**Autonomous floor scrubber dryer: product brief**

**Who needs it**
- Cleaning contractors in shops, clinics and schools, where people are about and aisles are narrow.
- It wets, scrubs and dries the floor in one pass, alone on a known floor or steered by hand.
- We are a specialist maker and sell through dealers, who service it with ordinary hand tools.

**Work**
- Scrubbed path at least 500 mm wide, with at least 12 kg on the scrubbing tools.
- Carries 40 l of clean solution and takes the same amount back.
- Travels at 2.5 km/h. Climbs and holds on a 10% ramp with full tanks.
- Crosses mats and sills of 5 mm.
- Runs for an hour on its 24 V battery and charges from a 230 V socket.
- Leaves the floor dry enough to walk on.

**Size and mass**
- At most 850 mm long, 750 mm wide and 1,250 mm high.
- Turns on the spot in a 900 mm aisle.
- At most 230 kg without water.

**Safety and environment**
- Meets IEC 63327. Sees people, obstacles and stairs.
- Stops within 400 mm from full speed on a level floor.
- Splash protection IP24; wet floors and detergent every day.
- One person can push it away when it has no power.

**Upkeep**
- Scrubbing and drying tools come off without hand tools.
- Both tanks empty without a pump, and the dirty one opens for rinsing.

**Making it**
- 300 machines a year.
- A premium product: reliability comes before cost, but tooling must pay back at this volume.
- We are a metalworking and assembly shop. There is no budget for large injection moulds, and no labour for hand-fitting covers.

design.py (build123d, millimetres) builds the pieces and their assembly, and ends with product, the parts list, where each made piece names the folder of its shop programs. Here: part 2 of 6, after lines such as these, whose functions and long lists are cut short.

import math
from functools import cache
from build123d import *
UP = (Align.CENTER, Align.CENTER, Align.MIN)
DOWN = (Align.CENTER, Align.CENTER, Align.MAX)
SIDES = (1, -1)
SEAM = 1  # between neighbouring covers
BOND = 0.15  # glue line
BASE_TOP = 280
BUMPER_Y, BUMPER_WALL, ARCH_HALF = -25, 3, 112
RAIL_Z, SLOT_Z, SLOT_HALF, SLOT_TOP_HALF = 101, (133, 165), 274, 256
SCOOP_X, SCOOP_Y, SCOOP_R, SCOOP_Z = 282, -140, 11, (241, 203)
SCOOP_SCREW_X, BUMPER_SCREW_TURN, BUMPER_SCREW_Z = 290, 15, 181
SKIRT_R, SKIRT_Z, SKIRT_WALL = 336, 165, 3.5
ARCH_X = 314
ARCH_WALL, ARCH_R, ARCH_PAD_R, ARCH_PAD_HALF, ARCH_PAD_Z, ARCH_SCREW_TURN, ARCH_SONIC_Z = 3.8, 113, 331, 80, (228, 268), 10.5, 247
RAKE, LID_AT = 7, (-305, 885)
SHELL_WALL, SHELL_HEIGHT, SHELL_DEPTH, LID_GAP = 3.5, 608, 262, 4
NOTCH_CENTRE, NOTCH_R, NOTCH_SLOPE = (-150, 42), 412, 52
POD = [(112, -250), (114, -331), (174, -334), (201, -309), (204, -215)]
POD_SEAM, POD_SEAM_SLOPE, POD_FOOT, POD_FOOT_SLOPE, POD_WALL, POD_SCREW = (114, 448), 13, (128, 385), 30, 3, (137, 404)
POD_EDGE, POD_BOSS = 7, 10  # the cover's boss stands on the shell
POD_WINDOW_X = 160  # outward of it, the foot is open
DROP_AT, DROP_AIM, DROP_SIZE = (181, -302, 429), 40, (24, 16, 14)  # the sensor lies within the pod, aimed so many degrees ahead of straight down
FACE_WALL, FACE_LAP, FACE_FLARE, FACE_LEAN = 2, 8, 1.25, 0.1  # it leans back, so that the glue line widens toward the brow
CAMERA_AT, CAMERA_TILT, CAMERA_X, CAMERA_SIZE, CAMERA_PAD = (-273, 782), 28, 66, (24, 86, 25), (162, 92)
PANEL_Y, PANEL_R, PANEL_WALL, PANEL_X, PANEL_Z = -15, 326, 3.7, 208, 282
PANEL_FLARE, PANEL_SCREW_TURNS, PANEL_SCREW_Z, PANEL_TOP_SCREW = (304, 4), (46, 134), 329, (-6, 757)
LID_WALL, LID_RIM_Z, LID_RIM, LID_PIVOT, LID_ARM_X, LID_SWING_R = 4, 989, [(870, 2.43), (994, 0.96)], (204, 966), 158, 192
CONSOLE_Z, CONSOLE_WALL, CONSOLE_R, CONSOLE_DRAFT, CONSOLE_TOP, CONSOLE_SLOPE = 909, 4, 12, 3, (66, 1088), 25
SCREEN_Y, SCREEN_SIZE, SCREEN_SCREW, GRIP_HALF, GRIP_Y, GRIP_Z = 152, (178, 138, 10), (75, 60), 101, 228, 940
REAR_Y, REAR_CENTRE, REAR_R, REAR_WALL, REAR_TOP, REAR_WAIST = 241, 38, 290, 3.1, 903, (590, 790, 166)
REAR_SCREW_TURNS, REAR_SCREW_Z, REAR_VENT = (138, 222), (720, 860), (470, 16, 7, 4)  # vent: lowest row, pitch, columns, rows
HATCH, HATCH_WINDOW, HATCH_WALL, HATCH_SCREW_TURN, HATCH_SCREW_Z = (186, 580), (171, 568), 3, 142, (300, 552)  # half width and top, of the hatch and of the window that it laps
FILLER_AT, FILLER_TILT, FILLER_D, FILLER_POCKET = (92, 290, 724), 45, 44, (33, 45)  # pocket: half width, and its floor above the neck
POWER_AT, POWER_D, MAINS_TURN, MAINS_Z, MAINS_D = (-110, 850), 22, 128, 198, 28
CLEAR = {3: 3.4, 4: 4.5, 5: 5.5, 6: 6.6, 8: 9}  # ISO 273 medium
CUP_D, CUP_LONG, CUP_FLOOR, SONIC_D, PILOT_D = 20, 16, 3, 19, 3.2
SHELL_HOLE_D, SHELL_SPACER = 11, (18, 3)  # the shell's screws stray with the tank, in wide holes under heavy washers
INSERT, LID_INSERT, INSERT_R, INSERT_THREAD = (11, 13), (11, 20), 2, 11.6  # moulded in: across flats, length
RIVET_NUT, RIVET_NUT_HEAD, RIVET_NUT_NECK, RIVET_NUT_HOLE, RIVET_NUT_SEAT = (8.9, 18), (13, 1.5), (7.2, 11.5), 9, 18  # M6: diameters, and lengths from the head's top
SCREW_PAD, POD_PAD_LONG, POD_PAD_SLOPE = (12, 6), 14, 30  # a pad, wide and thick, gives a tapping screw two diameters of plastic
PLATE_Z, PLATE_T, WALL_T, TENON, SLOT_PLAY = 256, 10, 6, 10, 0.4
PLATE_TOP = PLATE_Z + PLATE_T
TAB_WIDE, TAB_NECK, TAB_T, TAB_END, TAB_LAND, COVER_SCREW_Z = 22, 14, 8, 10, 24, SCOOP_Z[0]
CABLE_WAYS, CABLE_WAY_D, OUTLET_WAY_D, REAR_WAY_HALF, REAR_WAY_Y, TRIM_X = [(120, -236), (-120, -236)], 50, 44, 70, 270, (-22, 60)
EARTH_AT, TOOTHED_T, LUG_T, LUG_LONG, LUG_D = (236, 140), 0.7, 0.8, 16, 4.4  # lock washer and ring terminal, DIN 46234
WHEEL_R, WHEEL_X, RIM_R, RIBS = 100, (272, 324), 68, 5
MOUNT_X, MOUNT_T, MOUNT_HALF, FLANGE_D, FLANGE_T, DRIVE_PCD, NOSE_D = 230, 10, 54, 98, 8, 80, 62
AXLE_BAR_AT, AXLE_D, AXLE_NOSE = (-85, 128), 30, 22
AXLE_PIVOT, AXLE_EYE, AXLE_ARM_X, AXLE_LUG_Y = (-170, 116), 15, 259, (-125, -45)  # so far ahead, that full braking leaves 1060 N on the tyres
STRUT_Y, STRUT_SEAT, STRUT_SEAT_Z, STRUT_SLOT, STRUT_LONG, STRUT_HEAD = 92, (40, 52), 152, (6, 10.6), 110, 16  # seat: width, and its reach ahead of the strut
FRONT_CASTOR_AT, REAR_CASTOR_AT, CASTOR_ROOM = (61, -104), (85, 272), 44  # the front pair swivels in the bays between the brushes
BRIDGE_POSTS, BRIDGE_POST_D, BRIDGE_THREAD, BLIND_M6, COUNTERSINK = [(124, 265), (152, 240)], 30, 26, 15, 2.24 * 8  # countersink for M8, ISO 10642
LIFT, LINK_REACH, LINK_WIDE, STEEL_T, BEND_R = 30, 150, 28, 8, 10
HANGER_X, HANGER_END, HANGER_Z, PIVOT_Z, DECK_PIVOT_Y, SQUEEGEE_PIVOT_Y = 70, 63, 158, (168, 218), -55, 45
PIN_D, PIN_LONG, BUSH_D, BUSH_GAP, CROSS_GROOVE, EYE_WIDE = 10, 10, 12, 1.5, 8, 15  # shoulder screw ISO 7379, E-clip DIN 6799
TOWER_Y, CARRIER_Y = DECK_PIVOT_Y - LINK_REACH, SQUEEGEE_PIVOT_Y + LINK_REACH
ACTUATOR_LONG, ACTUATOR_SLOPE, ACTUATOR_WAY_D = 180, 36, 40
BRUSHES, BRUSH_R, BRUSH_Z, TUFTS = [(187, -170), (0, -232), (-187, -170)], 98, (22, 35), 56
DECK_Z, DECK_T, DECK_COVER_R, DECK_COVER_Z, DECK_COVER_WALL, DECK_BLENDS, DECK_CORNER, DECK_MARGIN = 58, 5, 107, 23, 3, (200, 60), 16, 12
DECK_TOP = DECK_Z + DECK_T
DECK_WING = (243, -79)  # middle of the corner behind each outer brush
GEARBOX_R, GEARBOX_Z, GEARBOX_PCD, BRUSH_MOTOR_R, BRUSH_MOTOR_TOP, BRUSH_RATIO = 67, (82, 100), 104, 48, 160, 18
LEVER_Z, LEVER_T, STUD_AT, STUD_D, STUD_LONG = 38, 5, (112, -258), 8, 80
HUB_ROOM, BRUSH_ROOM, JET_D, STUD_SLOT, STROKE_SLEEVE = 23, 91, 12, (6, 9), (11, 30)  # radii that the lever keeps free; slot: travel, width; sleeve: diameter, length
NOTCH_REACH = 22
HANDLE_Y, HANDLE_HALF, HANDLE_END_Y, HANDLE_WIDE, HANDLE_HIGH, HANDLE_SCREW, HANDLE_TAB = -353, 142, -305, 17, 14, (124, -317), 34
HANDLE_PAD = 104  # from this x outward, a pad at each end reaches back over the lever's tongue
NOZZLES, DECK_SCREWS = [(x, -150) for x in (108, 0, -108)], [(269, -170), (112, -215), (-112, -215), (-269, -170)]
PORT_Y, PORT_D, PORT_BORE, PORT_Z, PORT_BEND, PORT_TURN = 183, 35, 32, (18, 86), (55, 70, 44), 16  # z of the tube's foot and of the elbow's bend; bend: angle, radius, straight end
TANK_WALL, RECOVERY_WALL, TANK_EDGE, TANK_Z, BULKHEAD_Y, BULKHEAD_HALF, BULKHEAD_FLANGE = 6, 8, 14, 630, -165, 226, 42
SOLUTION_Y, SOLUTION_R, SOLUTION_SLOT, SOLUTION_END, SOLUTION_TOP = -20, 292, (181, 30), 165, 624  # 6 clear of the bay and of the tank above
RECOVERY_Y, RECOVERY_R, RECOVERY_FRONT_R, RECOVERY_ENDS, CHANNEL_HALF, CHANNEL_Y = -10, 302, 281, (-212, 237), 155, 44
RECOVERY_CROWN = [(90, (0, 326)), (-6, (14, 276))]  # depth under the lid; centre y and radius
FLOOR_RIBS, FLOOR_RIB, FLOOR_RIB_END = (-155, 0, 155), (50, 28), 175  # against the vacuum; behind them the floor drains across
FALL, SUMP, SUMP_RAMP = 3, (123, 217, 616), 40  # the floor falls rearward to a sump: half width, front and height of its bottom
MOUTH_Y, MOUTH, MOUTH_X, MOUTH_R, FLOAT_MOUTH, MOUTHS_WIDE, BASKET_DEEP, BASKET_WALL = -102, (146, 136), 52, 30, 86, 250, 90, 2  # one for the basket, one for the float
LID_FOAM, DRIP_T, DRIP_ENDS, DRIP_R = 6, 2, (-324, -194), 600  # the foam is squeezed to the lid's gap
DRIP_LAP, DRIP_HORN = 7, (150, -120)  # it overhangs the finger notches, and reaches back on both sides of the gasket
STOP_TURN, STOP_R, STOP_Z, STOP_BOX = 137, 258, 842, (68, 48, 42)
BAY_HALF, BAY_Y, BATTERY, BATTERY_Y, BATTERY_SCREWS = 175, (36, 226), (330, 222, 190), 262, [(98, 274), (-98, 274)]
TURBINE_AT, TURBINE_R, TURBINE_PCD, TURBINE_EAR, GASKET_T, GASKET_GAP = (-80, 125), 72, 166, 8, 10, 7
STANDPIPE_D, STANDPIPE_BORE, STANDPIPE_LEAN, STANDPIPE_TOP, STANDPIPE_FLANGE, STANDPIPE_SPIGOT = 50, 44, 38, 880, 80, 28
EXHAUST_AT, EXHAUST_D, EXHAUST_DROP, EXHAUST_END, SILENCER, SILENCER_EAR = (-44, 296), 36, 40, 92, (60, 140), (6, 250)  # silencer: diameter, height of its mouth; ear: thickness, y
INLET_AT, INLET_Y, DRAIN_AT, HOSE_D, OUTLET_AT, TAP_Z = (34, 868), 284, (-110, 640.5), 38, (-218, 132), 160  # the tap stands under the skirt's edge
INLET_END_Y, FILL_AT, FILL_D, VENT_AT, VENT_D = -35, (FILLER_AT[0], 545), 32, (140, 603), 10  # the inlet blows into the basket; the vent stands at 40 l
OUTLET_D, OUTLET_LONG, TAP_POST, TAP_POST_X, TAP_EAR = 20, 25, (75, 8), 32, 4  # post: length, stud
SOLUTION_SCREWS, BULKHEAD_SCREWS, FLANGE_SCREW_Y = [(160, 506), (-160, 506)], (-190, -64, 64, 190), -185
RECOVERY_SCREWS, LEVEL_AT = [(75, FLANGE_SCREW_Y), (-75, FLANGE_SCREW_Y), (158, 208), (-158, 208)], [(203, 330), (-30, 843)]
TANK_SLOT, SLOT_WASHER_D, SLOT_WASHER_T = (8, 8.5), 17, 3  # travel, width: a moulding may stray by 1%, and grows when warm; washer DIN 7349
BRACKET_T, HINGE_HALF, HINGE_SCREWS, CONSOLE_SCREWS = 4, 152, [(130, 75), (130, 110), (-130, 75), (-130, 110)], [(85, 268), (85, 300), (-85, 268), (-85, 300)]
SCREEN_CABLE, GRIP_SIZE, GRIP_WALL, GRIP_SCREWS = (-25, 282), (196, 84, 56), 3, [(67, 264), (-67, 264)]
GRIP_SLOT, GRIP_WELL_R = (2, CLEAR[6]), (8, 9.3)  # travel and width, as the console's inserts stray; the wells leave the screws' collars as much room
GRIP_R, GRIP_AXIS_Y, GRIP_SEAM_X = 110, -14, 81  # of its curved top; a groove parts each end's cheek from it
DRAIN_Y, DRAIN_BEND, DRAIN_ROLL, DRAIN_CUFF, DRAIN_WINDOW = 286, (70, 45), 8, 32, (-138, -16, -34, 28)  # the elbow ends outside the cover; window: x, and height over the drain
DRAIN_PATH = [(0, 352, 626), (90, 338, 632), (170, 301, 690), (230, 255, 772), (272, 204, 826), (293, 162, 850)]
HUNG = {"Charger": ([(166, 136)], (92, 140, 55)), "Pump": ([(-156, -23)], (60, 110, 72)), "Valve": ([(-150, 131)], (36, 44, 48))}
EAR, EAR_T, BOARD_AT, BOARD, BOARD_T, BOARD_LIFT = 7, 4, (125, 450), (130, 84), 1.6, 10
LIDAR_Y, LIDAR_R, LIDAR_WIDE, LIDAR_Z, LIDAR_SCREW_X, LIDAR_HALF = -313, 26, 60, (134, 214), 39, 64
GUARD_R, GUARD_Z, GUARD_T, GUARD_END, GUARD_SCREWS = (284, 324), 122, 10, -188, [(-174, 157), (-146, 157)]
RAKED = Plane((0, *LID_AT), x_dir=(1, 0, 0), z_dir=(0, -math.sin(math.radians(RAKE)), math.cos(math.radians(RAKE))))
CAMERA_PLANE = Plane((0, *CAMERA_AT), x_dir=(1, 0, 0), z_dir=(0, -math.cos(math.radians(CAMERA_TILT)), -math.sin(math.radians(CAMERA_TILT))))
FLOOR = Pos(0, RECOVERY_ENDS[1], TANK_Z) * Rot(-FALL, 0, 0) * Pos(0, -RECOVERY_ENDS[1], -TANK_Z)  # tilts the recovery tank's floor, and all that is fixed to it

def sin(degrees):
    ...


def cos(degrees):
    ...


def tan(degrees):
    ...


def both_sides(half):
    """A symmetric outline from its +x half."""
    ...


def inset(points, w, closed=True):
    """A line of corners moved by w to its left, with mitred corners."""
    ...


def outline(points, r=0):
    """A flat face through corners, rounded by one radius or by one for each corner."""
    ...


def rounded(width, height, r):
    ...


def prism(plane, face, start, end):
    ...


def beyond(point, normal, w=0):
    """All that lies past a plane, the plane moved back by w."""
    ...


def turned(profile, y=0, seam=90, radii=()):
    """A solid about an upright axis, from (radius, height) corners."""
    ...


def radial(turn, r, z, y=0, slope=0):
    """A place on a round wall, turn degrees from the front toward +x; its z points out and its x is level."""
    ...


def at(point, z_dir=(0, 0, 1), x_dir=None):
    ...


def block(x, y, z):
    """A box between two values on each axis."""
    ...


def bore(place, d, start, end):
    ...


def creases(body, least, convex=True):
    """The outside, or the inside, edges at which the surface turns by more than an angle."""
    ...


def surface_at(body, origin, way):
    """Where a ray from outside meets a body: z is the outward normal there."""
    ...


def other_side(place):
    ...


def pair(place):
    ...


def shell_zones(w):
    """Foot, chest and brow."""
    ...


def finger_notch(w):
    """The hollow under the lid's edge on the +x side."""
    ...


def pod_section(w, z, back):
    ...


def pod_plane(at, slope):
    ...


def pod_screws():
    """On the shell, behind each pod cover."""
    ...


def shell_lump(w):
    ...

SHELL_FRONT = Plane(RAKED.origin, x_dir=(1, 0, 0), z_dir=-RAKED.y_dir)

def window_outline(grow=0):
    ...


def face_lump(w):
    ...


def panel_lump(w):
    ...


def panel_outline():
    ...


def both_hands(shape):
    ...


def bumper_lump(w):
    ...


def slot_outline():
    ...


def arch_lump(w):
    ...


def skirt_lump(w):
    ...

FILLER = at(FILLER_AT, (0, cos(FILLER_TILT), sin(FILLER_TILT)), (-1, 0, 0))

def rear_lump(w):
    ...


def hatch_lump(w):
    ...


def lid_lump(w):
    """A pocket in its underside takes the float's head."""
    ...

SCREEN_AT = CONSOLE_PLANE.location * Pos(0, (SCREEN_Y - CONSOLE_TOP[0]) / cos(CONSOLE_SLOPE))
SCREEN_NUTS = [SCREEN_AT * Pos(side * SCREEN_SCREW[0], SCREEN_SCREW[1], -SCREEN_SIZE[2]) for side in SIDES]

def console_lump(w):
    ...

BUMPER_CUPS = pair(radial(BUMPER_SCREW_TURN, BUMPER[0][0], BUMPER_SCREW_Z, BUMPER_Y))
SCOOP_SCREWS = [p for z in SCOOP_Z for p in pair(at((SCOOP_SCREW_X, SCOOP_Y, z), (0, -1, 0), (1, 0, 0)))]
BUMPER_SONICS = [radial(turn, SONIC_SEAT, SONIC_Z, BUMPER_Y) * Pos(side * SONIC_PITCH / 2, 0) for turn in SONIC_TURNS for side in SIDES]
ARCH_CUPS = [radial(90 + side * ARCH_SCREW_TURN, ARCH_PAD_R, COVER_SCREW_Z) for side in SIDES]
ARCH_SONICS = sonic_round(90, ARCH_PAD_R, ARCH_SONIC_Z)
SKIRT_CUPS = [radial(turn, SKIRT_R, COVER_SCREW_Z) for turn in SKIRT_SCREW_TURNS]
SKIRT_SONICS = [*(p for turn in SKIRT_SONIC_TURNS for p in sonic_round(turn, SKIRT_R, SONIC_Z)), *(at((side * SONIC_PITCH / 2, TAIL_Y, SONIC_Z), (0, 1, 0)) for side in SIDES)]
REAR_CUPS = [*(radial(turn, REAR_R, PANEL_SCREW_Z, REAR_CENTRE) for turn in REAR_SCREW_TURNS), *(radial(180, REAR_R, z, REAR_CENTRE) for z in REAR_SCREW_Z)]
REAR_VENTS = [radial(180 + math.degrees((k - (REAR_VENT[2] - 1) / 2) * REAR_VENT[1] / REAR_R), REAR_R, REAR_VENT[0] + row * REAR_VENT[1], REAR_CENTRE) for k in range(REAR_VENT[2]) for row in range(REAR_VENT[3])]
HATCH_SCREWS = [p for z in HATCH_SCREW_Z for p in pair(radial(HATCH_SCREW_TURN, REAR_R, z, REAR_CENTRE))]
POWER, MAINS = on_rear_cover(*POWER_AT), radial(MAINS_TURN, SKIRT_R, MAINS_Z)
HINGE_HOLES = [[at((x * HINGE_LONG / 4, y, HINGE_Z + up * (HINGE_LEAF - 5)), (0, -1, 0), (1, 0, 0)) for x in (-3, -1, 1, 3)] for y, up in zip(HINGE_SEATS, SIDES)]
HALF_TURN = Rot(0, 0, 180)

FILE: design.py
@cache
def panel_cups():
    top = Plane(surface_at(panel_lump(0), (500, *PANEL_TOP_SCREW), (-1, 0, 0)))
    return [*(radial(turn, PANEL_R, PANEL_SCREW_Z, PANEL_Y) for turn in PANEL_SCREW_TURNS), at(top.origin, (top.z_dir.X, 0, top.z_dir.Z), (0, 1, 0))]


def notch_screws():
    depth, turn = 12, 73
    r = NOTCH_R + depth * tan(NOTCH_SLOPE)
    return pair(RAKED.location * Pos(NOTCH_CENTRE[0], -LID_AT[0]) * radial(turn, r, -depth, NOTCH_CENTRE[1], NOTCH_SLOPE))


def drop_sensor_place():
    """The two fans overlap, and meet the floor over the machine's whole width, 570 ahead of the front castors; it stops in 320."""
    return at(DROP_AT, (0, -sin(DROP_AIM), -cos(DROP_AIM)), (1, 0, 0))


def camera_places():
    return [CAMERA_PLANE.location * Pos(side * CAMERA_X, 0) for side in SIDES]


def shell_holes():
    """(place, diameter) of what is drilled after forming; the same form for each cover."""
    cables = [*pair(at((182, -279, 449), (0.6, -0.8, 0))), *pair(at((291, -88, 845), (0.98, -0.2, 0)))]
    return [*((p, PILOT_D) for p in HINGE_HOLES[0] + pod_screws()), *((p, SHELL_HOLE_D) for p in notch_screws()), *((p, 10) for p in cables),
            *((p * Pos(0, 0, -8), 34) for p in pair(radial(PANEL_SCREW_TURNS[0], PANEL_R, PANEL_SCREW_Z, PANEL_Y)))]


def bumper_holes():
    return [*((p, CUP_D) for p in BUMPER_CUPS), *((p, CLEAR[6]) for p in SCOOP_SCREWS), *((p, SONIC_D) for p in BUMPER_SONICS), *((p, PILOT_D) for p in HINGE_HOLES[1])]


def arch_holes():
    return [*((p, CUP_D) for p in ARCH_CUPS), *((p, SONIC_D) for p in ARCH_SONICS)]


def skirt_holes():
    return [*((p, CUP_D) for p in SKIRT_CUPS), *((p, SONIC_D) for p in SKIRT_SONICS), (MAINS, MAINS_D + 0.5)]


def rear_holes():
    return [*((p, CUP_D) for p in REAR_CUPS), (FILLER, FILLER_D), (POWER, POWER_D + 0.25), *((p, PILOT_D) for p in (clip_place(), *HATCH_SCREWS))]


def hatch_holes():
    return [(p * Pos(0, 0, HATCH_WALL), d) for places, d in ((REAR_VENTS, 8), (HATCH_SCREWS, CLEAR[4])) for p in places]


def panel_holes():
    return [(p, CUP_D) for p in panel_cups()]


def drilled(holes, wall):
    return [bore(place, d, -wall - 3 - d / 4, 3 + d / 4) for place, d in holes]


def clip_place():
    return radial(162, REAR_R, DRAIN_PATH[1][2] - 32, REAR_CENTRE)


def rear_windows():
    """As seen from the front. The cover goes on over the drain's elbow; the hatch's window is open below."""
    (left, right, low, high), (half, top) = DRAIN_WINDOW, HATCH_WINDOW
    return [Pos((left + right) / 2, DRAIN_AT[1] + (low + high) / 2) * rounded(right - left, high - low, 24), outline(both_sides([(half, PANEL_Z - 20), (half, top)]), 16)]


# ---- Thermoformed covers ----

SHELL_TRIM = RAKED * block((-400, 400), (-200, SHELL_DEPTH), (-SHELL_HEIGHT - LID_GAP, -LID_GAP))


def make_front_shell():
    with BuildPart() as shell:
        add(shell_lump(0))
        add(shell_lump(SHELL_WALL), mode=Mode.SUBTRACT)
        add(SHELL_TRIM, mode=Mode.INTERSECT)
        add(prism(SHELL_FRONT, window_outline(), -120, 150), mode=Mode.SUBTRACT)
        add(drilled(shell_holes(), SHELL_WALL), mode=Mode.SUBTRACT)
    return shell.part


def camera_slots():
    """As seen along the pull."""
    wide, long, _ = CAMERA_SIZE
    middle = SHELL_FRONT.to_local_coords(CAMERA_PLANE.offset(-FACE_WALL / 2).origin)
    return [Pos(side * CAMERA_X, middle.Y) * rounded(wide + 1.5, long * cos(CAMERA_TILT - RAKE) + 4, wide / 2) for side in SIDES]


def face_outline():
    """It laps the window; less so below, over the hinges' seat."""
    box = window_outline(FACE_LAP).bounding_box()
    return outline(both_sides([(box.max.X, box.min.Y + 2.5), (box.max.X, box.max.Y + 2.5)]))


def face_holes():
    """For the pod covers' screws, and behind the brow; it is screwed down by all four for routing."""
    brow = pair(at(surface_at(shell_zones(0)[2], (POD_SCREW[0], -500, CAMERA_AT[1] + 20), (0, 1, 0)).position, (0, -1, 0), (1, 0, 0)))
    return [(p * Pos(0, 0, -SHELL_WALL - FACE_WALL + 0.5), d) for places, d in ((pod_screws(), PILOT_D), (brow, 8)) for p in places]


def make_face_panel():
    with BuildPart() as panel:
        add(face_lump(0))
        add(face_lump(FACE_WALL), mode=Mode.SUBTRACT)
        add(prism(SHELL_FRONT, face_outline(), -120, 150), mode=Mode.INTERSECT)
        add([prism(SHELL_FRONT, slot, -120, 150) for slot in camera_slots()], mode=Mode.SUBTRACT)
        add(drilled(face_holes(), FACE_WALL), mode=Mode.SUBTRACT)
    return panel.part


@cache
def make_left_panel():
    with BuildPart() as panel:
        add(panel_lump(0))
        add(panel_lump(PANEL_WALL), mode=Mode.SUBTRACT)
        add(prism(Plane.YZ, panel_outline(), PANEL_X, 400), mode=Mode.INTERSECT)
        add(drilled(panel_holes(), PANEL_WALL), mode=Mode.SUBTRACT)
    return panel.part


def make_right_panel():
    with BuildPart() as panel:
        add(make_left_panel())
        mirror(about=Plane.YZ, mode=Mode.REPLACE)
    return panel.part


def make_bumper():
    with BuildPart() as bumper:
        add(bumper_lump(0))
        add(bumper_lump(BUMPER_WALL), mode=Mode.SUBTRACT)
        add(block((-400, 400), (-400, -ARCH_HALF - SEAM), (RAIL_Z, BASE_TOP)), mode=Mode.INTERSECT)
        add(prism(Plane.XZ, slot_outline(), 0, 400), mode=Mode.SUBTRACT)
        add(drilled(bumper_holes(), BUMPER_WALL), mode=Mode.SUBTRACT)
    return bumper.part


def make_arch_cover():
    with BuildPart() as cover:
        add(arch_lump(0))
        add(arch_lump(ARCH_WALL), mode=Mode.SUBTRACT)
        add(block((ARCH_X, 400), (-ARCH_HALF, ARCH_HALF), (SKIRT_Z, BASE_TOP)), mode=Mode.INTERSECT)
        add(bore(at((0, 0, WHEEL_R), (1, 0, 0)), 2 * ARCH_R, 200, 400), mode=Mode.SUBTRACT)
        add(drilled(arch_holes(), ARCH_WALL), mode=Mode.SUBTRACT)
    return cover.part


def make_rear_skirt():
    with BuildPart() as skirt:
        add(skirt_lump(0))
        add(skirt_lump(SKIRT_WALL), mode=Mode.SUBTRACT)
        add(block((-400, 400), (ARCH_HALF + SEAM, 400), (SKIRT_Z, BASE_TOP)), mode=Mode.INTERSECT)
        add(drilled(skirt_holes(), SKIRT_WALL), mode=Mode.SUBTRACT)
    return skirt.part


def make_rear_cover():
    with BuildPart() as cover:
        add(rear_lump(0))
        add(rear_lump(REAR_WALL), mode=Mode.SUBTRACT)
        add(block((-400, 400), (REAR_Y, 400), (PANEL_Z, REAR_TOP)), mode=Mode.INTERSECT)
        add([prism(Plane.XZ, window, -400, 0) for window in rear_windows()], mode=Mode.SUBTRACT)
        add(drilled(rear_holes(), REAR_WALL), mode=Mode.SUBTRACT)
    return cover.part


def make_battery_hatch():
    """Nothing ends on it. It opens the way to battery, main fuse and turbine, and to the hoses and the plug behind the rear cover."""
    half, top = HATCH
    with BuildPart() as hatch:
        add(hatch_lump(0))
        add(hatch_lump(HATCH_WALL), mode=Mode.SUBTRACT)
        add(block((-half, half), (REAR_Y, 400), (PANEL_Z, top)), mode=Mode.INTERSECT)
        add(drilled(hatch_holes(), HATCH_WALL), mode=Mode.SUBTRACT)
    return hatch.part


CASTORS = [*both_sides([FRONT_CASTOR_AT]), *both_sides([REAR_CASTOR_AT])]


def deck_outline(w):
    """Three lobes, blended, with a wing toward each wheel and a bay for each front castor."""
    reach = Vector(DECK_WING) - Vector(BRUSHES[0])
    way, spread = math.degrees(math.atan2(reach.Y, reach.X)), math.degrees(math.acos((DECK_COVER_R - DECK_CORNER) / reach.length))
    wing = [(x + (r - w) * cos(way + k * spread), y + (r - w) * sin(way + k * spread)) for (x, y), r, k in ((BRUSHES[0], DECK_COVER_R, -1), (DECK_WING, DECK_CORNER, -1), (DECK_WING, DECK_CORNER, 1), (BRUSHES[0], DECK_COVER_R, 1))]
    with BuildSketch() as lobes:
        with Locations(*BRUSHES):
            Circle(DECK_COVER_R - w)
        for (blend, way) in zip(DECK_BLENDS, (-1, 1)):
            fillet([v for v in lobes.vertices() if sum(abs((Vector(v) - Vector(c)).length - DECK_COVER_R + w) < 0.01 for c in BRUSHES) == 2 and way * (v.Y - (BRUSHES[0][1] + BRUSHES[1][1]) / 2) > 0], blend + w)
        add([outline([(side * x, y) for x, y in wing]) for side in SIDES])
        with Locations(*both_sides([DECK_WING])):
            Circle(DECK_CORNER - w)
        with Locations(*CASTORS[:2]):
            Circle(CASTOR_ROOM + w, mode=Mode.SUBTRACT)
        fillet([v for v in lobes.vertices() if any(abs(math.dist((v.X, v.Y), c) - CASTOR_ROOM - w) < 0.01 for c in CASTORS[:2])], DECK_CORNER - w)
    return lobes.sketch


@cache
def deck_cover_lump(w):
    top, low = DECK_TOP + DECK_COVER_WALL - w, DECK_COVER_Z - 15
    with BuildPart() as body:
        loft([(Pos(0, 0, z) * deck_outline(w + (z - DECK_COVER_Z) * tan(3))).faces()[0] for z in (low, top)])
        fillet(body.faces().sort_by(Axis.Z)[-1].edges(), 8 - w)
    return body.part


def deck_cover_windows():
    """For the gearboxes and the towers."""
    with BuildSketch() as windows:
        with Locations(*BRUSHES):
            Circle(GEARBOX_R + 2)
        with Locations(*both_sides([(HANGER_X - 6, TOWER_Y + 8)])):
            RectangleRounded(38, 66, 6)
    return windows.faces()


def deck_cover_notches():
    """For the lever's tongues."""
    return [(at((side * HANDLE_SCREW[0], -290, LEVER_Z - 8), (0, -1, 0)), 46) for side in SIDES]


def deck_cover_holes():
    top = DECK_TOP + DECK_COVER_WALL
    return [*((at((*p, top)), CLEAR[5]) for p in DECK_SCREWS), *((at((*p, top)), 16) for p in NOZZLES), *((at((side * STUD_AT[0], STUD_AT[1] - STUD_SLOT[0] / 2, top)), 24) for side in SIDES)]

def make_deck_cover():
    with BuildPart() as cover:
        add(deck_cover_lump(0))
        add(deck_cover_lump(DECK_COVER_WALL), mode=Mode.SUBTRACT)
        split(bisect_by=Plane.XY.offset(DECK_COVER_Z), keep=Keep.TOP)
        add([prism(Plane.XY, window, DECK_TOP - 2, DECK_TOP + 10) for window in deck_cover_windows()], mode=Mode.SUBTRACT)
        add([bore(place, d, -NOTCH_REACH, NOTCH_REACH) for place, d in deck_cover_notches()], mode=Mode.SUBTRACT)
        add(drilled(deck_cover_holes(), DECK_COVER_WALL), mode=Mode.SUBTRACT)
    return cover.part


MOUTH_PLACE = RAKED.offset(-LID_GAP).location * Pos(0, (MOUTH_Y - LID_AT[0]) / cos(RAKE))
BASKET_PLACE = MOUTH_PLACE * Pos(MOUTH_X, 0) * Rot(180, 0, 0)


def basket_lump(w):
    """Upside down, as it is formed: the flange's underside is z = 0, and it is drawn out to nine tenths of the wall."""
    rim = 0.9 * w
    with BuildPart() as body:
        loft([(Pos(0, 0, z) * rounded(MOUTH[0] - 2 * g, MOUTH[1] - 2 * g, MOUTH_R - g)).faces()[0] for z, g in ((-w, 4 + w * 0.87), (BASKET_DEEP - w, 4 + w * 0.87 + BASKET_DEEP * tan(8)))])
        fillet(body.faces().sort_by(Axis.Z)[-1].edges(), 12 - w)
        add(block((-160, 160), (-100, 100), (-20, -rim)))
        fillet([e for e in body.edges() if abs(e.center().Z + rim) < 0.01 and abs(e.center().X) < MOUTH[0] / 2 and abs(e.center().Y) < MOUTH[1] / 2], 2 + w)
    return body.part


def basket_holes():
    inlet = BASKET_PLACE.inverse() * at((INLET_AT[0], INLET_END_Y - 4, INLET_AT[1]), (0, 1, 0))
    return [*((at((x, y, BASKET_DEEP)), 6) for x in range(-36, 37, 12) for y in range(-30, 31, 12)), (inlet, HOSE_D + 6)]


def make_basket():
    with BuildPart() as basket:
        add(basket_lump(0))
        add(basket_lump(BASKET_WALL), mode=Mode.SUBTRACT)
        add(block((-MOUTH[0] / 2 - 7, MOUTH[0] / 2 + 7), (-MOUTH[1] / 2 - 7, MOUTH[1] / 2 + 7), (-10, 100)), mode=Mode.INTERSECT)
        add(drilled(basket_holes(), BASKET_WALL), mode=Mode.SUBTRACT)
    return basket.part


def make_lid_gasket():
    """It lies round both mouths, and the basket's flange keeps it in place; the suction draws the lid down on it."""
    with BuildPart() as gasket:
        with BuildSketch():
            RectangleRounded(MOUTHS_WIDE + 42, MOUTH[1] + 42, 16)
            with Locations((MOUTH_X, 0)):
                RectangleRounded(MOUTH[0] + 18, MOUTH[1] + 18, 5, mode=Mode.SUBTRACT)
            with Locations((TURBINE_AT[0] - 6, 0)):
                RectangleRounded(FLOAT_MOUTH + 10, MOUTH[1] + 18, 5, mode=Mode.SUBTRACT)
        extrude(amount=LID_FOAM)
    return gasket.part


DRIP_PLACE = RAKED.offset(BOND - LID_GAP).location * Pos(0, -LID_AT[0])


def make_drip_cover():
    """Roofs the electrics. It is welded tight to the tank along all of its uphill edge, and sheds water over the front shell's rim."""
    (front, rear), (x, y) = DRIP_ENDS, DRIP_HORN
    with BuildPart() as cover:
        with BuildSketch() as plan:
            with Locations((0, front + DRIP_R)):
                Circle(DRIP_R)
            for centre in both_sides([NOTCH_CENTRE]):
                with Locations(centre):
                    Circle(NOTCH_R + DRIP_LAP, mode=Mode.INTERSECT)
            add(outline(both_sides([(x, rear), (x, y), (400, y), (400, -400)])), mode=Mode.INTERSECT)
            fillet(plan.vertices(), 5)
        extrude(amount=DRIP_T)
    return cover.part


def make_screw_pad():
    wide, thick = SCREW_PAD
    with BuildPart() as pad:
        with BuildSketch():
            RectangleRounded(wide, wide, 2)
            Circle(PILOT_D / 2, mode=Mode.SUBTRACT)
        extrude(amount=thick)
    return pad.part


POD_PAD_HOLE = at((0, 0, 0), (sin(POD_PAD_SLOPE), 0, cos(POD_PAD_SLOPE)))


def make_pod_pad():
    """It lies on a slanted wall; the screw enters at the origin."""
    wide, thick = SCREW_PAD
    with BuildPart() as pad:
        with BuildSketch():
            with Locations((2, 0)):
                RectangleRounded(POD_PAD_LONG, wide, 2)
        extrude(amount=thick)
        add(bore(POD_PAD_HOLE, PILOT_D, -2, 2 * thick), mode=Mode.SUBTRACT)
    return pad.part


@cache
def pod_pads():
    """Behind the face panel, on the line of each pod cover's screw."""
    wall, along = Plane(surface_at(face_lump(FACE_WALL), (POD_SCREW[0], -500, POD_SCREW[1]), (0, 1, 0))), Vector(0, 1, 0)
    left = Plane(wall.origin + along * BOND, x_dir=along - wall.z_dir * along.dot(wall.z_dir), z_dir=-wall.z_dir).location
    return [left, other_side(left) * HALF_TURN]


def make_turbine_gasket():
    """It grips the standpipe's spigot all round, and so seals however far the tank's floor lifts."""
    with BuildPart() as gasket:
        with BuildSketch():
            Circle(TURBINE_R - 6)
            Circle(STANDPIPE_BORE / 2, mode=Mode.SUBTRACT)
        extrude(amount=GASKET_T)
    return gasket.part


# ---- Rotomoulded pieces ----


def insert_lump(size, w, proud):
    """A hexagon with rounded corners and a closed end, or the wall that melts onto it: on the hot brass it grows a little over w."""
    af, long = size
    with BuildPart() as body:
        with BuildSketch(Plane.XY.offset(-long - 1.04 * w)) as plan:
            RegularPolygon(af / 2 + 1.06 * w, 6, major_radius=False)
            fillet(plan.vertices(), INSERT_R + 0.5 + w)
        extrude(amount=long + 1.04 * w + proud)
        fillet(body.faces().sort_by(Axis.Z)[0].edges(), INSERT_R + w)
    return body.part


def insert_body(size, proud=0):
    """With its waist, it can neither turn nor pull out."""
    af, long = size
    return union(insert_lump(size, 0, proud), less=[tube(2 * af, af - 1.6, -long / 2 - 1, 2 - long / 2)])


def with_inserts(lump, places, size, w):
    """The room in the mould, or w further in: there a closed boss stands over each insert."""
    core = insert_lump(size, w, 2) if w else insert_body(size, 2)
    return lump(w) - [place * core for place in places]


def hollow(lump, wall, holes, inserts, size=INSERT, bridges=()):
    outside, inside = (with_inserts(lump, inserts, size, w) for w in (0, wall))
    with BuildPart() as piece:
        add(outside)
        add(inside - list(bridges), mode=Mode.SUBTRACT)
        for place, d in holes:
            add(bore(place, d, -wall - 7, 2), mode=Mode.SUBTRACT)
    return piece.part


LID_INSERTS = pair(at((LID_ARM_X, *LID_PIVOT), (-1, 0, 0)))
CONSOLE_INSERTS = [*(at((*p, CONSOLE_Z), (0, 0, -1)) for p in CONSOLE_SCREWS), *(at((*p, GRIP_Z)) for p in GRIP_SCREWS)]
SOLUTION_INSERTS = [at((x, BULKHEAD_Y, z), (0, -1, 0)) for x, z in SOLUTION_SCREWS]
STOP_PLACE = radial(STOP_TURN, STOP_R, STOP_Z, RECOVERY_Y)
STOP_SCREWS = [STOP_PLACE * Pos(side * (STOP_BOX[0] / 2 - 8), 0) for side in SIDES]
LEVEL_PLACES = [at((LEVEL_AT[0][0], BULKHEAD_Y, LEVEL_AT[0][1]), (0, -1, 0)), at((LEVEL_AT[1][0], RECOVERY_ENDS[1], LEVEL_AT[1][1]), (0, 1, 0))]
FILL_PLACE, VENT_PLACE = (at((x, SOLUTION_SLOT[1], z), (0, 1, 0)) for x, z in (FILL_AT, VENT_AT))
OUTLET_PLACE = at((*OUTLET_AT, PLATE_TOP), (0, 0, -1), (0, 1, 0))
INLET_PLACE = at((INLET_AT[0], RECOVERY_ENDS[1], INLET_AT[1]), (0, 1, 0), (0, 0, -1))
DRAIN_PLACE = at((DRAIN_AT[0], RECOVERY_ENDS[1], DRAIN_AT[1]), (0, 1, 0), (cos(DRAIN_ROLL), 0, -sin(DRAIN_ROLL)))
HOLDER_PLACE = radial(124, RECOVERY_R, 800, RECOVERY_Y)
STANDPIPE_FOOT = FLOOR * Pos(*TURBINE_AT, TANK_Z)
STANDPIPE_PLACE = at(STANDPIPE_FOOT.position, (0, -sin(STANDPIPE_LEAN), cos(STANDPIPE_LEAN)), (1, 0, 0))
STANDPIPE_LONG = (STANDPIPE_TOP - STANDPIPE_FOOT.position.Z) / cos(STANDPIPE_LEAN)
STANDPIPE_HOLE = (-23, 34)  # along the pipe
BRACKET_Z = CONSOLE_Z - BRACKET_T


def recovery_inserts():
    return [*(FLOOR * at((*p, TANK_Z), (0, 0, -1)) for p in RECOVERY_SCREWS), *(at((*p, BRACKET_Z)) for p in HINGE_SCREWS), *(p * Pos(0, 0, -SHELL_WALL - BOND - SHELL_SPACER[1]) for p in notch_screws()),
            *pair(panel_cups()[2] * Pos(0, 0, -CUP_LONG)), *(at((0, RECOVERY_ENDS[1], z), (0, 1, 0)) for z in REAR_SCREW_Z), *STOP_SCREWS, HOLDER_PLACE]


def console_holes():
    return [(SCREEN_AT * Pos(SCREEN_CABLE[0], 20, -SCREEN_SIZE[2]), 16), (at((*SCREEN_CABLE, CONSOLE_Z), (0, 0, -1)), 16), *((p * Pos(0, 0, -RIVET_NUT_HEAD[1]), RIVET_NUT_HOLE) for p in SCREEN_NUTS)]


def solution_holes():
    return [(LEVEL_PLACES[0], 16), (FILL_PLACE, FILL_D), (VENT_PLACE, VENT_D), (OUTLET_PLACE, OUTLET_D)]


def recovery_holes():
    return [(LEVEL_PLACES[1], 16), (INLET_PLACE, HOSE_D), (DRAIN_PLACE, PORT_BORE)]


@cache
def solution_lump(w):
    half, back = SOLUTION_SLOT
    with BuildPart() as body:
        with BuildSketch(Plane.XY.offset(PLATE_TOP + w)) as plan:
            with Locations(Location((0, SOLUTION_Y), 90)):
                Circle(SOLUTION_R - w)
            add(outline([(-400, BULKHEAD_Y + w), (400, BULKHEAD_Y + w), (400, SOLUTION_END - w), (-400, SOLUTION_END - w)]), mode=Mode.INTERSECT)
            add(outline([(-half - w, back - w), (half + w, back - w), (half + w, 400), (-half - w, 400)], 8 + w), mode=Mode.SUBTRACT)
            fillet([v for v in plan.vertices() if v.Y > SOLUTION_END - w - 1 or v.Y < BULKHEAD_Y + w + 1], TANK_EDGE + 4 - w)
        extrude(amount=SOLUTION_TOP - PLATE_TOP - 2 * w)
        fillet([e for e in body.edges() if e.bounding_box().size.Z < 0.01], TANK_EDGE - w)
    return body.part


def floor_rib(w):
    """A groove in the underside that is open to the front."""
    wide, high = FLOOR_RIB
    section = outline(inset(both_sides([(wide / 2 + 9, TANK_Z - 20), (wide / 2 - 4, TANK_Z + high)]), -w), [0, 10 + w, 10 + w, 0])
    rib = prism(Plane.XZ, section, -FLOOR_RIB_END - w, 300)
    return rib.fillet(8 + w, rib.faces().sort_by(Axis.Y)[-1].edges().sort_by(Axis.Z)[1:])


def floor_z(y, under=0):
    """The height of the recovery tank's underside, or of a face so far under it."""
    return TANK_Z + (RECOVERY_ENDS[1] - y) * tan(FALL) - under / cos(FALL)


def sump(w):
    """A trough along the rear wall; the drain's bore begins at its bottom."""
    half, front, bottom = SUMP
    ramps = [beyond((0, front, bottom), (0, -sin(SUMP_RAMP), -cos(SUMP_RAMP)), w), *both_hands(beyond((half, 0, bottom), (sin(SUMP_RAMP), 0, -cos(SUMP_RAMP)), w))]
    with BuildPart() as body:
        add(block((-400, 400), (0, RECOVERY_ENDS[1] - w), (bottom + w, TANK_Z + 12)))
        add(ramps, mode=Mode.SUBTRACT)
        fillet(body.faces().sort_by(Axis.Y)[-1].edges().sort_by(Axis.Z)[:3], max(5 - w, 1))
    return body.part


@cache
def recovery_lump(w):
    front, rear = RECOVERY_ENDS
    top = RAKED.offset(-LID_GAP - w)
    seam = Plane(RAKED.origin + RAKED.y_dir * (SHELL_DEPTH + SEAM + w), z_dir=RAKED.y_dir)
    with BuildPart() as body:
        with BuildPart():  # behind the seam it is the blue outside of the machine
            add(turned([(RECOVERY_R - w, SUMP[2]), (RECOVERY_R - w, 1000)], RECOVERY_Y, -90))
            crown = [Wire.make_circle(r - w * 1.13, Plane(RAKED.offset(-depth).from_local_coords((0, y - LID_AT[0] - 5, 0)), x_dir=-RAKED.y_dir, z_dir=RAKED.z_dir)) for depth, (y, r) in RECOVERY_CROWN]
            add(beyond(RAKED.origin, RAKED.z_dir, RECOVERY_CROWN[0][0] - 4) - Solid.make_loft(crown, True), mode=Mode.SUBTRACT)
            split(bisect_by=seam, keep=Keep.TOP)
        with BuildPart():  # ahead of it, it steps in under the front shell
            add(turned([(RECOVERY_FRONT_R - w, SUMP[2]), (RECOVERY_FRONT_R - w, 1000)], RECOVERY_Y))
            notch = finger_notch(SHELL_WALL + BOND + SHELL_SPACER[1] + w)
            add([notch, notch.mirror(Plane.YZ)], mode=Mode.SUBTRACT)
            split(bisect_by=seam.offset(10), keep=Keep.BOTTOM)
        add([beyond(top.origin, top.z_dir), FLOOR * beyond((0, 0, TANK_Z), (0, 0, -1), w), beyond((0, front, 0), (0, -1, 0), w), beyond((0, rear, 0), (0, 1, 0), w)], mode=Mode.SUBTRACT)
        fillet(creases(body.part, 50, convex=False), min(2 + w, 9))
        channel = block((-CHANNEL_HALF - w, CHANNEL_HALF + w), (CHANNEL_Y - w, 400), (BRACKET_Z - w, 1100))
        add(channel.fillet(3 + w, channel.edges()), mode=Mode.SUBTRACT)
        wide, high, _ = STOP_BOX
        a, b, c = [(STOP_PLACE * Pos(x, 0, z)).position for x, z in ((-wide / 2 - 4, 0), (wide / 2 + 4, 0), (-wide / 2 - 4, 90))]
        pocket = prism(Plane.XY, outline(inset([(a.X, a.Y), (c.X, c.Y), (c.X, 330), (b.X, 330), (b.X, b.Y)], -w)), STOP_Z - high / 2 - 4 - w, STOP_Z + high / 2 + 4 + w)
        add(pocket.fillet(3 + w, pocket.edges()), mode=Mode.SUBTRACT)
        fillet([e for e in creases(body.part, 60) if e.center().Z < STOP_Z - 80], 10 - w)  # floor and upright corners
        fillet([e for e in creases(body.part, 60) if (e.center() - STOP_PLACE.position).length < 70 and abs(e.center().Z - STOP_Z) < 40], max(9 - w, 2))
        fillet([e for e in creases(body.part, 70) if (abs(e.center().X) < CHANNEL_HALF + 7 or e.center().Y > rear - 12) and e.center().Y > 0 and e.center().Z > BRACKET_Z - 15], max(8 - w, 2))
        fillet([e for e in creases(body.part, 70) if e.center().Y < front + 12 and e.center().Z > STOP_Z + 28], max(8 - w, 2))
        add([FLOOR * Pos(x, 0) * floor_rib(w) for x in FLOOR_RIBS], mode=Mode.SUBTRACT)
        fillet([e for e in creases(body.part, 45) if e.center().Z < floor_z(e.center().Y) + 50], 9.5 - w)
        add(sump(w))
    return body.part


def mouth_outlines():
    return [(Pos(x, MOUTH_PLACE.position.Y) * rounded(wide, MOUTH[1], r)).faces()[0] for x, wide, r in ((MOUTH_X, MOUTH[0], MOUTH_R), (TURBINE_AT[0], FLOAT_MOUTH, 14))]


def make_lid():
    return hollow(lid_lump, LID_WALL, [], LID_INSERTS, LID_INSERT)


def make_console():
    return hollow(console_lump, CONSOLE_WALL, console_holes(), CONSOLE_INSERTS)


def make_solution_tank():
    return hollow(solution_lump, TANK_WALL, solution_holes(), SOLUTION_INSERTS)


def make_recovery_tank():
    """Where the side panels' bosses stand close to the step, the powder fills the gap."""
    bridges = [Pos(0, -1.5) * p * insert_lump((INSERT[0] - 0.6, INSERT[1] - 0.3), RECOVERY_WALL, 2) for p in pair(panel_cups()[2] * Pos(0, 0, -CUP_LONG))]
    moulded = hollow(recovery_lump, RECOVERY_WALL, recovery_holes(), recovery_inserts(), bridges=bridges)
    with BuildPart() as tank:
        add(moulded)
        add([prism(Plane.XY, mouth, 870, 950) for mouth in mouth_outlines()], mode=Mode.SUBTRACT)
        add(bore(STANDPIPE_PLACE, STANDPIPE_D, *STANDPIPE_HOLE), mode=Mode.SUBTRACT)
    return tank.part


# ---- Small plastic pieces ----


def cup_lump():
    with BuildPart() as body:
        Cone(CUP_D / 2 - 0.25, CUP_D / 2 - 0.03, CUP_LONG, align=DOWN)
        chamfer(body.edges().sort_by(Axis.Z)[0], 0.6)
        add(beyond((CUP_D / 2 - 0.25, 0, 0), (1, 0, -tan(0.8))), mode=Mode.SUBTRACT)  # a flat takes the gate's stub
    return body.part


def make_screw_cup():
    with BuildPart() as cup:
        add(cup_lump())
        Cone(CUP_D / 2 - 2.5, CUP_D / 2 - 2.2, CUP_LONG - CUP_FLOOR, align=DOWN, mode=Mode.SUBTRACT)
        Cylinder(CLEAR[6] / 2, 3 * CUP_LONG, mode=Mode.SUBTRACT)
    return cup.part


def handle_outline(w):
    rise, (inner, outer, rear) = HANDLE_END_Y - HANDLE_Y, (HANDLE_PAD, HANDLE_HALF, HANDLE_END_Y + HANDLE_WIDE / 2)
    corners = [(inner + w, HANDLE_Y + 24), (outer, HANDLE_END_Y), (outer, rear - w), (inner + w, rear - w)]
    with BuildSketch() as bow:
        SlotArc(Edge.make_three_point_arc((-HANDLE_HALF, HANDLE_END_Y), (0, HANDLE_END_Y - rise), (HANDLE_HALF, HANDLE_END_Y)), HANDLE_WIDE - 2 * w)
        add([outline([(side * x, y) for x, y in corners], [0, 0, 0, 7 - w]) for side in SIDES])
        fillet([v for v in bow.vertices() if abs(abs(v.X) - inner - w) < 0.01 and v.Y < rear - 10], 8 + w)
    return bow.sketch


def handle_lump(w):
    with BuildPart() as body:
        loft([(Pos(0, 0, z) * handle_outline(w + z * tan(2))).faces()[0] for z in (0, HANDLE_HIGH - w)], ruled=True)
        fillet(body.faces().sort_by(Axis.Z)[-1].edges(), 4.5 - w)
    return body.part


def make_handle():
    with BuildPart() as handle:
        add(handle_lump(0))
        add(handle_lump(2.5), mode=Mode.SUBTRACT)
        with Locations(*[(side * HANDLE_SCREW[0], HANDLE_SCREW[1]) for side in SIDES]):
            Cone(3.8, 4, HANDLE_HIGH - 2, align=UP)
            Cylinder(PILOT_D / 2, HANDLE_HIGH - 2.2, align=UP, mode=Mode.SUBTRACT)
    return handle.part


GRIP_PLACE = Pos(0, GRIP_Y + 8 + GRIP_SIZE[1] / 2, GRIP_Z)


def grip_wells(w):
    return [Pos(x, y - GRIP_PLACE.position.Y, GRIP_WALL - w) * Solid.make_cone(GRIP_WELL_R[0] + w, GRIP_WELL_R[1] + w, 70) for x, y in GRIP_SCREWS]


def grip_lump(w):
    wide, long, high = GRIP_SIZE
    with BuildPart() as body:
        loft([(Pos(0, 0, z) * rounded(wide - 8 - 2 * g, long - 2 * g, 14 - g)).faces()[0] for z, g in ((0, w), (high + 10, w + 3))])
        with BuildSketch(Plane.YZ):
            with Locations(Location((GRIP_AXIS_Y, high - GRIP_R), -90)):
                Circle(GRIP_R - w)
        extrude(amount=wide, both=True, mode=Mode.INTERSECT)
        fillet(body.faces().sort_by(Axis.Z)[-1].edges(), 10 - w)
        vee = revolved([(GRIP_R - 1.5 - 1.4 * w, 0), (GRIP_R + 1, -2.5 - 1.4 * w), (GRIP_R + 1, 2.5 + 1.4 * w)])
        add([at((side * GRIP_SEAM_X, GRIP_AXIS_Y, high - GRIP_R), (1, 0, 0), (0, 0, -1)) * vee for side in SIDES], mode=Mode.SUBTRACT)
        add(grip_wells(w), mode=Mode.SUBTRACT)
    return body.part


def make_grip():
    with BuildPart() as grip:
        add(grip_lump(0))
        add(grip_lump(GRIP_WALL), mode=Mode.SUBTRACT)
        with BuildSketch():
            with Locations(*[(x, y - GRIP_PLACE.position.Y) for x, y in GRIP_SCREWS]):
                SlotCenterToCenter(*GRIP_SLOT)
        extrude(amount=GRIP_WALL, mode=Mode.SUBTRACT)
    return grip.part


def pod_cover_lump(w):
    foot = pod_plane(POD_FOOT, POD_FOOT_SLOPE)
    with BuildPart() as body:
        add(Solid.extrude(pod_section(w, 490, 2).faces()[0], (0, 0, -130)))
        split(bisect_by=foot.offset(w), keep=Keep.TOP)
        fillet([e for e in body.faces().sort_by(Axis(foot.origin, foot.z_dir))[0].edges() if e.center().Y < POD[0][1] - 1], 6 - w)
    return body.part


@cache
def make_left_pod_cover():
    """A shelf over its window carries the drop sensor, in a pocket with a lip."""
    screw, sensor, (wide, long, deep) = pod_screws()[0], drop_sensor_place(), DROP_SIZE
    window = Solid.extrude(pod_section(POD_WALL + 2, 490, 2).faces()[0], (0, 0, -130)) & beyond((POD_WINDOW_X, 0, 0), (1, 0, 0))
    shelf = sensor * block((-wide / 2 - 2.5, 40), (-long / 2 - 2.5, 50), (-7, 1.5))
    with BuildPart() as pod:
        add(pod_cover_lump(0))
        add(pod_cover_lump(POD_WALL) + window - bore(screw, 17, -10, 60) - shelf, mode=Mode.SUBTRACT)
        split(bisect_by=pod_plane(POD_SEAM, POD_SEAM_SLOPE).offset(-SEAM), keep=Keep.BOTTOM)
        add(shell_lump(0), mode=Mode.SUBTRACT)
        add([bore(screw, CLEAR[4], -20, 60), bore(screw, 12, POD_BOSS, 60)], mode=Mode.SUBTRACT)
        add([sensor * pad(wide + 2 * BOND, long + 2 * BOND, 1, -deep, 0), sensor * pad(wide - 2, long - 3, 1, 0, 2)], mode=Mode.SUBTRACT)
    return pod.part


def make_right_pod_cover():
    with BuildPart() as pod:
        add(make_left_pod_cover())
        mirror(about=Plane.YZ, mode=Mode.REPLACE)
    return pod.part


# ---- Steel: plates lie on z = 0; an upright plate is drawn as seen from +x ----


def plate(face, t, holes=()):
    """holes: (diameter, centres); a hole of a screw's own size is tapped."""
    with BuildPart() as piece:
        with BuildSketch():
            add(face)
            for d, centres in holes:
                with Locations(*centres):
                    Circle(d / 2, mode=Mode.SUBTRACT)
        extrude(amount=t)
    return piece.part


def folded(corners, t, r):
    """The section of a sheet that lies t to the left of a line of corners, bent to the inside radius r."""
    lefts = [(b[0] - a[0]) * (c[1] - b[1]) > (b[1] - a[1]) * (c[0] - b[0]) for a, b, c in zip(corners, corners[1:], corners[2:])]
    near, far = [0, *(r + t * left for left in lefts), 0], [0, *(r + t * (not left) for left in lefts), 0]
    return outline([*corners, *inset(corners, t, closed=False)[::-1]], near + far[::-1])


def channel(half, base, top, t, r):
    """A U that is open upward, long along y."""
    return prism(Plane.XZ, folded([(-half, top), (-half, base), (half, base), (half, top)], t, r), -400, 400)


def ring_of(count, pcd, centre=(0, 0), start=45):
    return [(centre[0] + pcd / 2 * cos(start + 360 * k / count), centre[1] + pcd / 2 * sin(start + 360 * k / count)) for k in range(count)]


def grid(wide, long, centre=(0, 0)):
    return [(centre[0] + a * wide / 2, centre[1] + b * long / 2) for a in SIDES for b in SIDES]


def tank_slots(screws, datum):
    """A moulding shrinks and grows about a point, so each slot points at it."""
    with BuildSketch() as slots:
        with Locations(*[Location((x, y), math.degrees(math.atan2(y - datum[1], x - datum[0]))) for x, y in screws]):
            SlotCenterToCenter(*TANK_SLOT)
    return slots.faces()


def upright(x):
    """Stands a plate up, its underside at x."""
    return Plane.YZ.offset(x).location


def ear_holes(modules):
    return [(x, y + side * (size[1] / 2 + EAR)) for middles, size in modules.values() for x, y in middles for side in SIDES]


TAB_DROPS = [COVER_SCREW_Z - z for z in (*SCOOP_Z, BUMPER_SCREW_Z)]
CUP_SEAT, TAB_TOP = Pos(0, 0, -CUP_LONG), PLATE_TOP - 3  # the weld fills the rest of the notch


def long_tabs():
    """The place of a tab is its top hole, on its outer face."""
    return [*(p * Pos(0, TAB_DROPS[2]) * CUP_SEAT for p in BUMPER_CUPS), *(p * Pos(0, 0, -BUMPER_WALL) for p in SCOOP_SCREWS[:2])]


def short_tabs():
    return [p * CUP_SEAT for p in (*ARCH_CUPS, *(HALF_TURN * cup for cup in ARCH_CUPS), *SKIRT_CUPS)]


def panel_tabs():
    return [p * CUP_SEAT for p in (*(p for cup in panel_cups()[:2] for p in pair(cup)), *REAR_CUPS[:2])]


def tab(drops, end, shoulder, neck):
    """Its neck lies in a notch of the base plate, and its shoulders bear on it."""
    face = outline(both_sides([(TAB_WIDE / 2, end), (TAB_WIDE / 2, shoulder), (TAB_NECK / 2, shoulder), (TAB_NECK / 2, neck)]), [3, 0, 0, 0, 0, 0, 0, 3])
    with BuildPart() as piece:
        add(Pos(0, 0, -TAB_T) * plate(face, TAB_T, [(6, [(0, -drop) for drop in drops])]))
    return piece.part


def make_long_tab():
    return tab(TAB_DROPS, -TAB_DROPS[-1] - TAB_END, PLATE_Z - COVER_SCREW_Z, TAB_TOP - COVER_SCREW_Z)


def make_short_tab():
    return tab([0], -TAB_END, PLATE_Z - COVER_SCREW_Z, TAB_TOP - COVER_SCREW_Z)


def make_panel_tab():
    return tab([0], TAB_END, PLATE_TOP - PANEL_SCREW_Z, PLATE_Z - PANEL_SCREW_Z)


STRUT_X, AXLE_LUG_X = MOUNT_X + MOUNT_T / 2, AXLE_ARM_X + MOUNT_T + BUSH_GAP
STRUTS = both_sides([(STRUT_X, STRUT_Y)])
SILENCER_SCREWS = [(EXHAUST_AT[0] + side * 10, SILENCER_EAR[1]) for side in SIDES]
TENONS = {  # x of the inner face, thickness, y of each tenon
    "hanger": (HANGER_X, STEEL_T, (-110, 40)),
    "lug": (AXLE_LUG_X, STEEL_T, (-110, -60)),
    "bay": (BAY_HALF - WALL_T, WALL_T, (80, 190)),
    "lidar": (LIDAR_HALF - WALL_T, WALL_T, (LIDAR_Y,)),
}


def tenoned(face, name, z=PLATE_Z):
    """An upright outline with the tenons whose corners centre it in the base plate's holes; they end 1 short, for a plug weld."""
    with BuildSketch() as sketch:
        add(face)
        with Locations(*[(y, z) for y in TENONS[name][2]]):
            Rectangle(TENON, 2 * (PLATE_T - 1))
    return sketch.sketch

def make_base_plate():
    """Its outline runs from the land of each tab to the next."""
    tabs = long_tabs() + short_tabs() + panel_tabs()
    corners = lambda place, *points: [tuple((place * Pos(x, 0, z)).position)[:2] for x, z in points]
    lands = [p for place in tabs for p in corners(place, *both_sides([(TAB_LAND / 2, -TAB_T / 2)]))]
    with BuildSketch() as face:
        add(outline(sorted(lands, key=lambda p: math.atan2(p[1], p[0]))))
        for place in tabs:
            add(outline(corners(place, *both_sides([((TAB_NECK + SLOT_PLAY) / 2, z) for z in (-TAB_T, 0)]))), mode=Mode.SUBTRACT)
        with Locations((0, REAR_WAY_Y + 50)):
            RectangleRounded(2 * REAR_WAY_HALF, 100, 8, mode=Mode.SUBTRACT)
        for x, t, ys in TENONS.values():
            with Locations(*both_sides([(x + t / 2, y) for y in ys])):
                Circle(math.ceil(2 * math.hypot(t, TENON)) / 4, mode=Mode.SUBTRACT)
    tapped = [(4, ear_holes(HUNG) + SILENCER_SCREWS), (6, [*((x, FLANGE_SCREW_Y) for x in BULKHEAD_SCREWS), *((OUTLET_AT[0] + side * TAP_POST_X, OUTLET_AT[1]) for side in SIDES), EARTH_AT]), (8, BATTERY_SCREWS + STRUTS)]
    with BuildPart() as base:
        add(plate(face.sketch, PLATE_T, [(CABLE_WAY_D, CABLE_WAYS), (ACTUATOR_WAY_D, [(0, TOWER_Y)]), (OUTLET_WAY_D, [OUTLET_AT]), *tapped]))
        with Locations(*[(*p, PLATE_T) for p in both_sides(BRIDGE_POSTS)]):
            CounterSinkHole(CLEAR[8] / 2, COUNTERSINK / 2, counter_sink_angle=90)
    return base.part


HANGER_PIVOTS = [(y, z) for y in (DECK_PIVOT_Y, SQUEEGEE_PIVOT_Y) for z in PIVOT_Z]


def make_wheel_plate():
    """Its nose takes the swing axle's bar, its tail the spring's seat."""
    (y, z), low, tail = AXLE_BAR_AT, WHEEL_R - MOUNT_HALF, STRUT_Y - STRUT_HEAD
    corners = [(y - AXLE_NOSE, STRUT_SEAT_Z), (y - AXLE_NOSE, z - AXLE_NOSE), (-MOUNT_HALF, z - AXLE_NOSE), (-MOUNT_HALF, low), (MOUNT_HALF, low), (tail, WHEEL_R + 20), (tail, STRUT_SEAT_Z)]
    return plate(outline(corners, [20, 20, 8, 30, 30, 20, 0]), MOUNT_T, [(NOSE_D + SLOT_PLAY, [(0, WHEEL_R)]), (CLEAR[8], ring_of(4, DRIVE_PCD, (0, WHEEL_R))), (AXLE_D + SLOT_PLAY, [AXLE_BAR_AT])])


def make_axle_bar():
    """It ties the two sides together, so that the body doesn't roll on its springs."""
    with BuildPart() as bar:
        Cylinder(AXLE_D / 2, 2 * (AXLE_ARM_X + MOUNT_T))
    return bar.part


def make_axle_arm():
    """From the end of the bar it reaches forward, past the outer brush's gearbox, to the pivot."""
    (y, z), (bar_y, bar_z), r, nose = AXLE_PIVOT, AXLE_BAR_AT, AXLE_EYE, AXLE_NOSE + 1
    corners = [(y - r, z - r), (bar_y + nose, bar_z - nose), (bar_y + nose, bar_z + nose + 4), (y - r, z + r - 2)]
    return plate(outline(corners, [r - 2, nose - 2, nose - 2, r - 2]), MOUNT_T, [(8, [AXLE_PIVOT]), (AXLE_D + SLOT_PLAY, [AXLE_BAR_AT])])


def make_axle_lug():
    """It hangs ahead of the tyre, and also carries the guard."""
    (y, z), r, (front, rear), top = AXLE_PIVOT, AXLE_EYE, AXLE_LUG_Y, GUARD_SCREWS[0][1] + 13
    face = outline([(y - r, z - r), (y + r, z - r), (front + 17, z + 19), (rear, PLATE_Z), (front, PLATE_Z), (front, top + 14), (y - r, top)], [r - 2, r, 30, 0, 0, 10, 10])
    return plate(tenoned(face, "lug"), STEEL_T, [(BUSH_D, [AXLE_PIVOT]), (CLEAR[8], GUARD_SCREWS)])
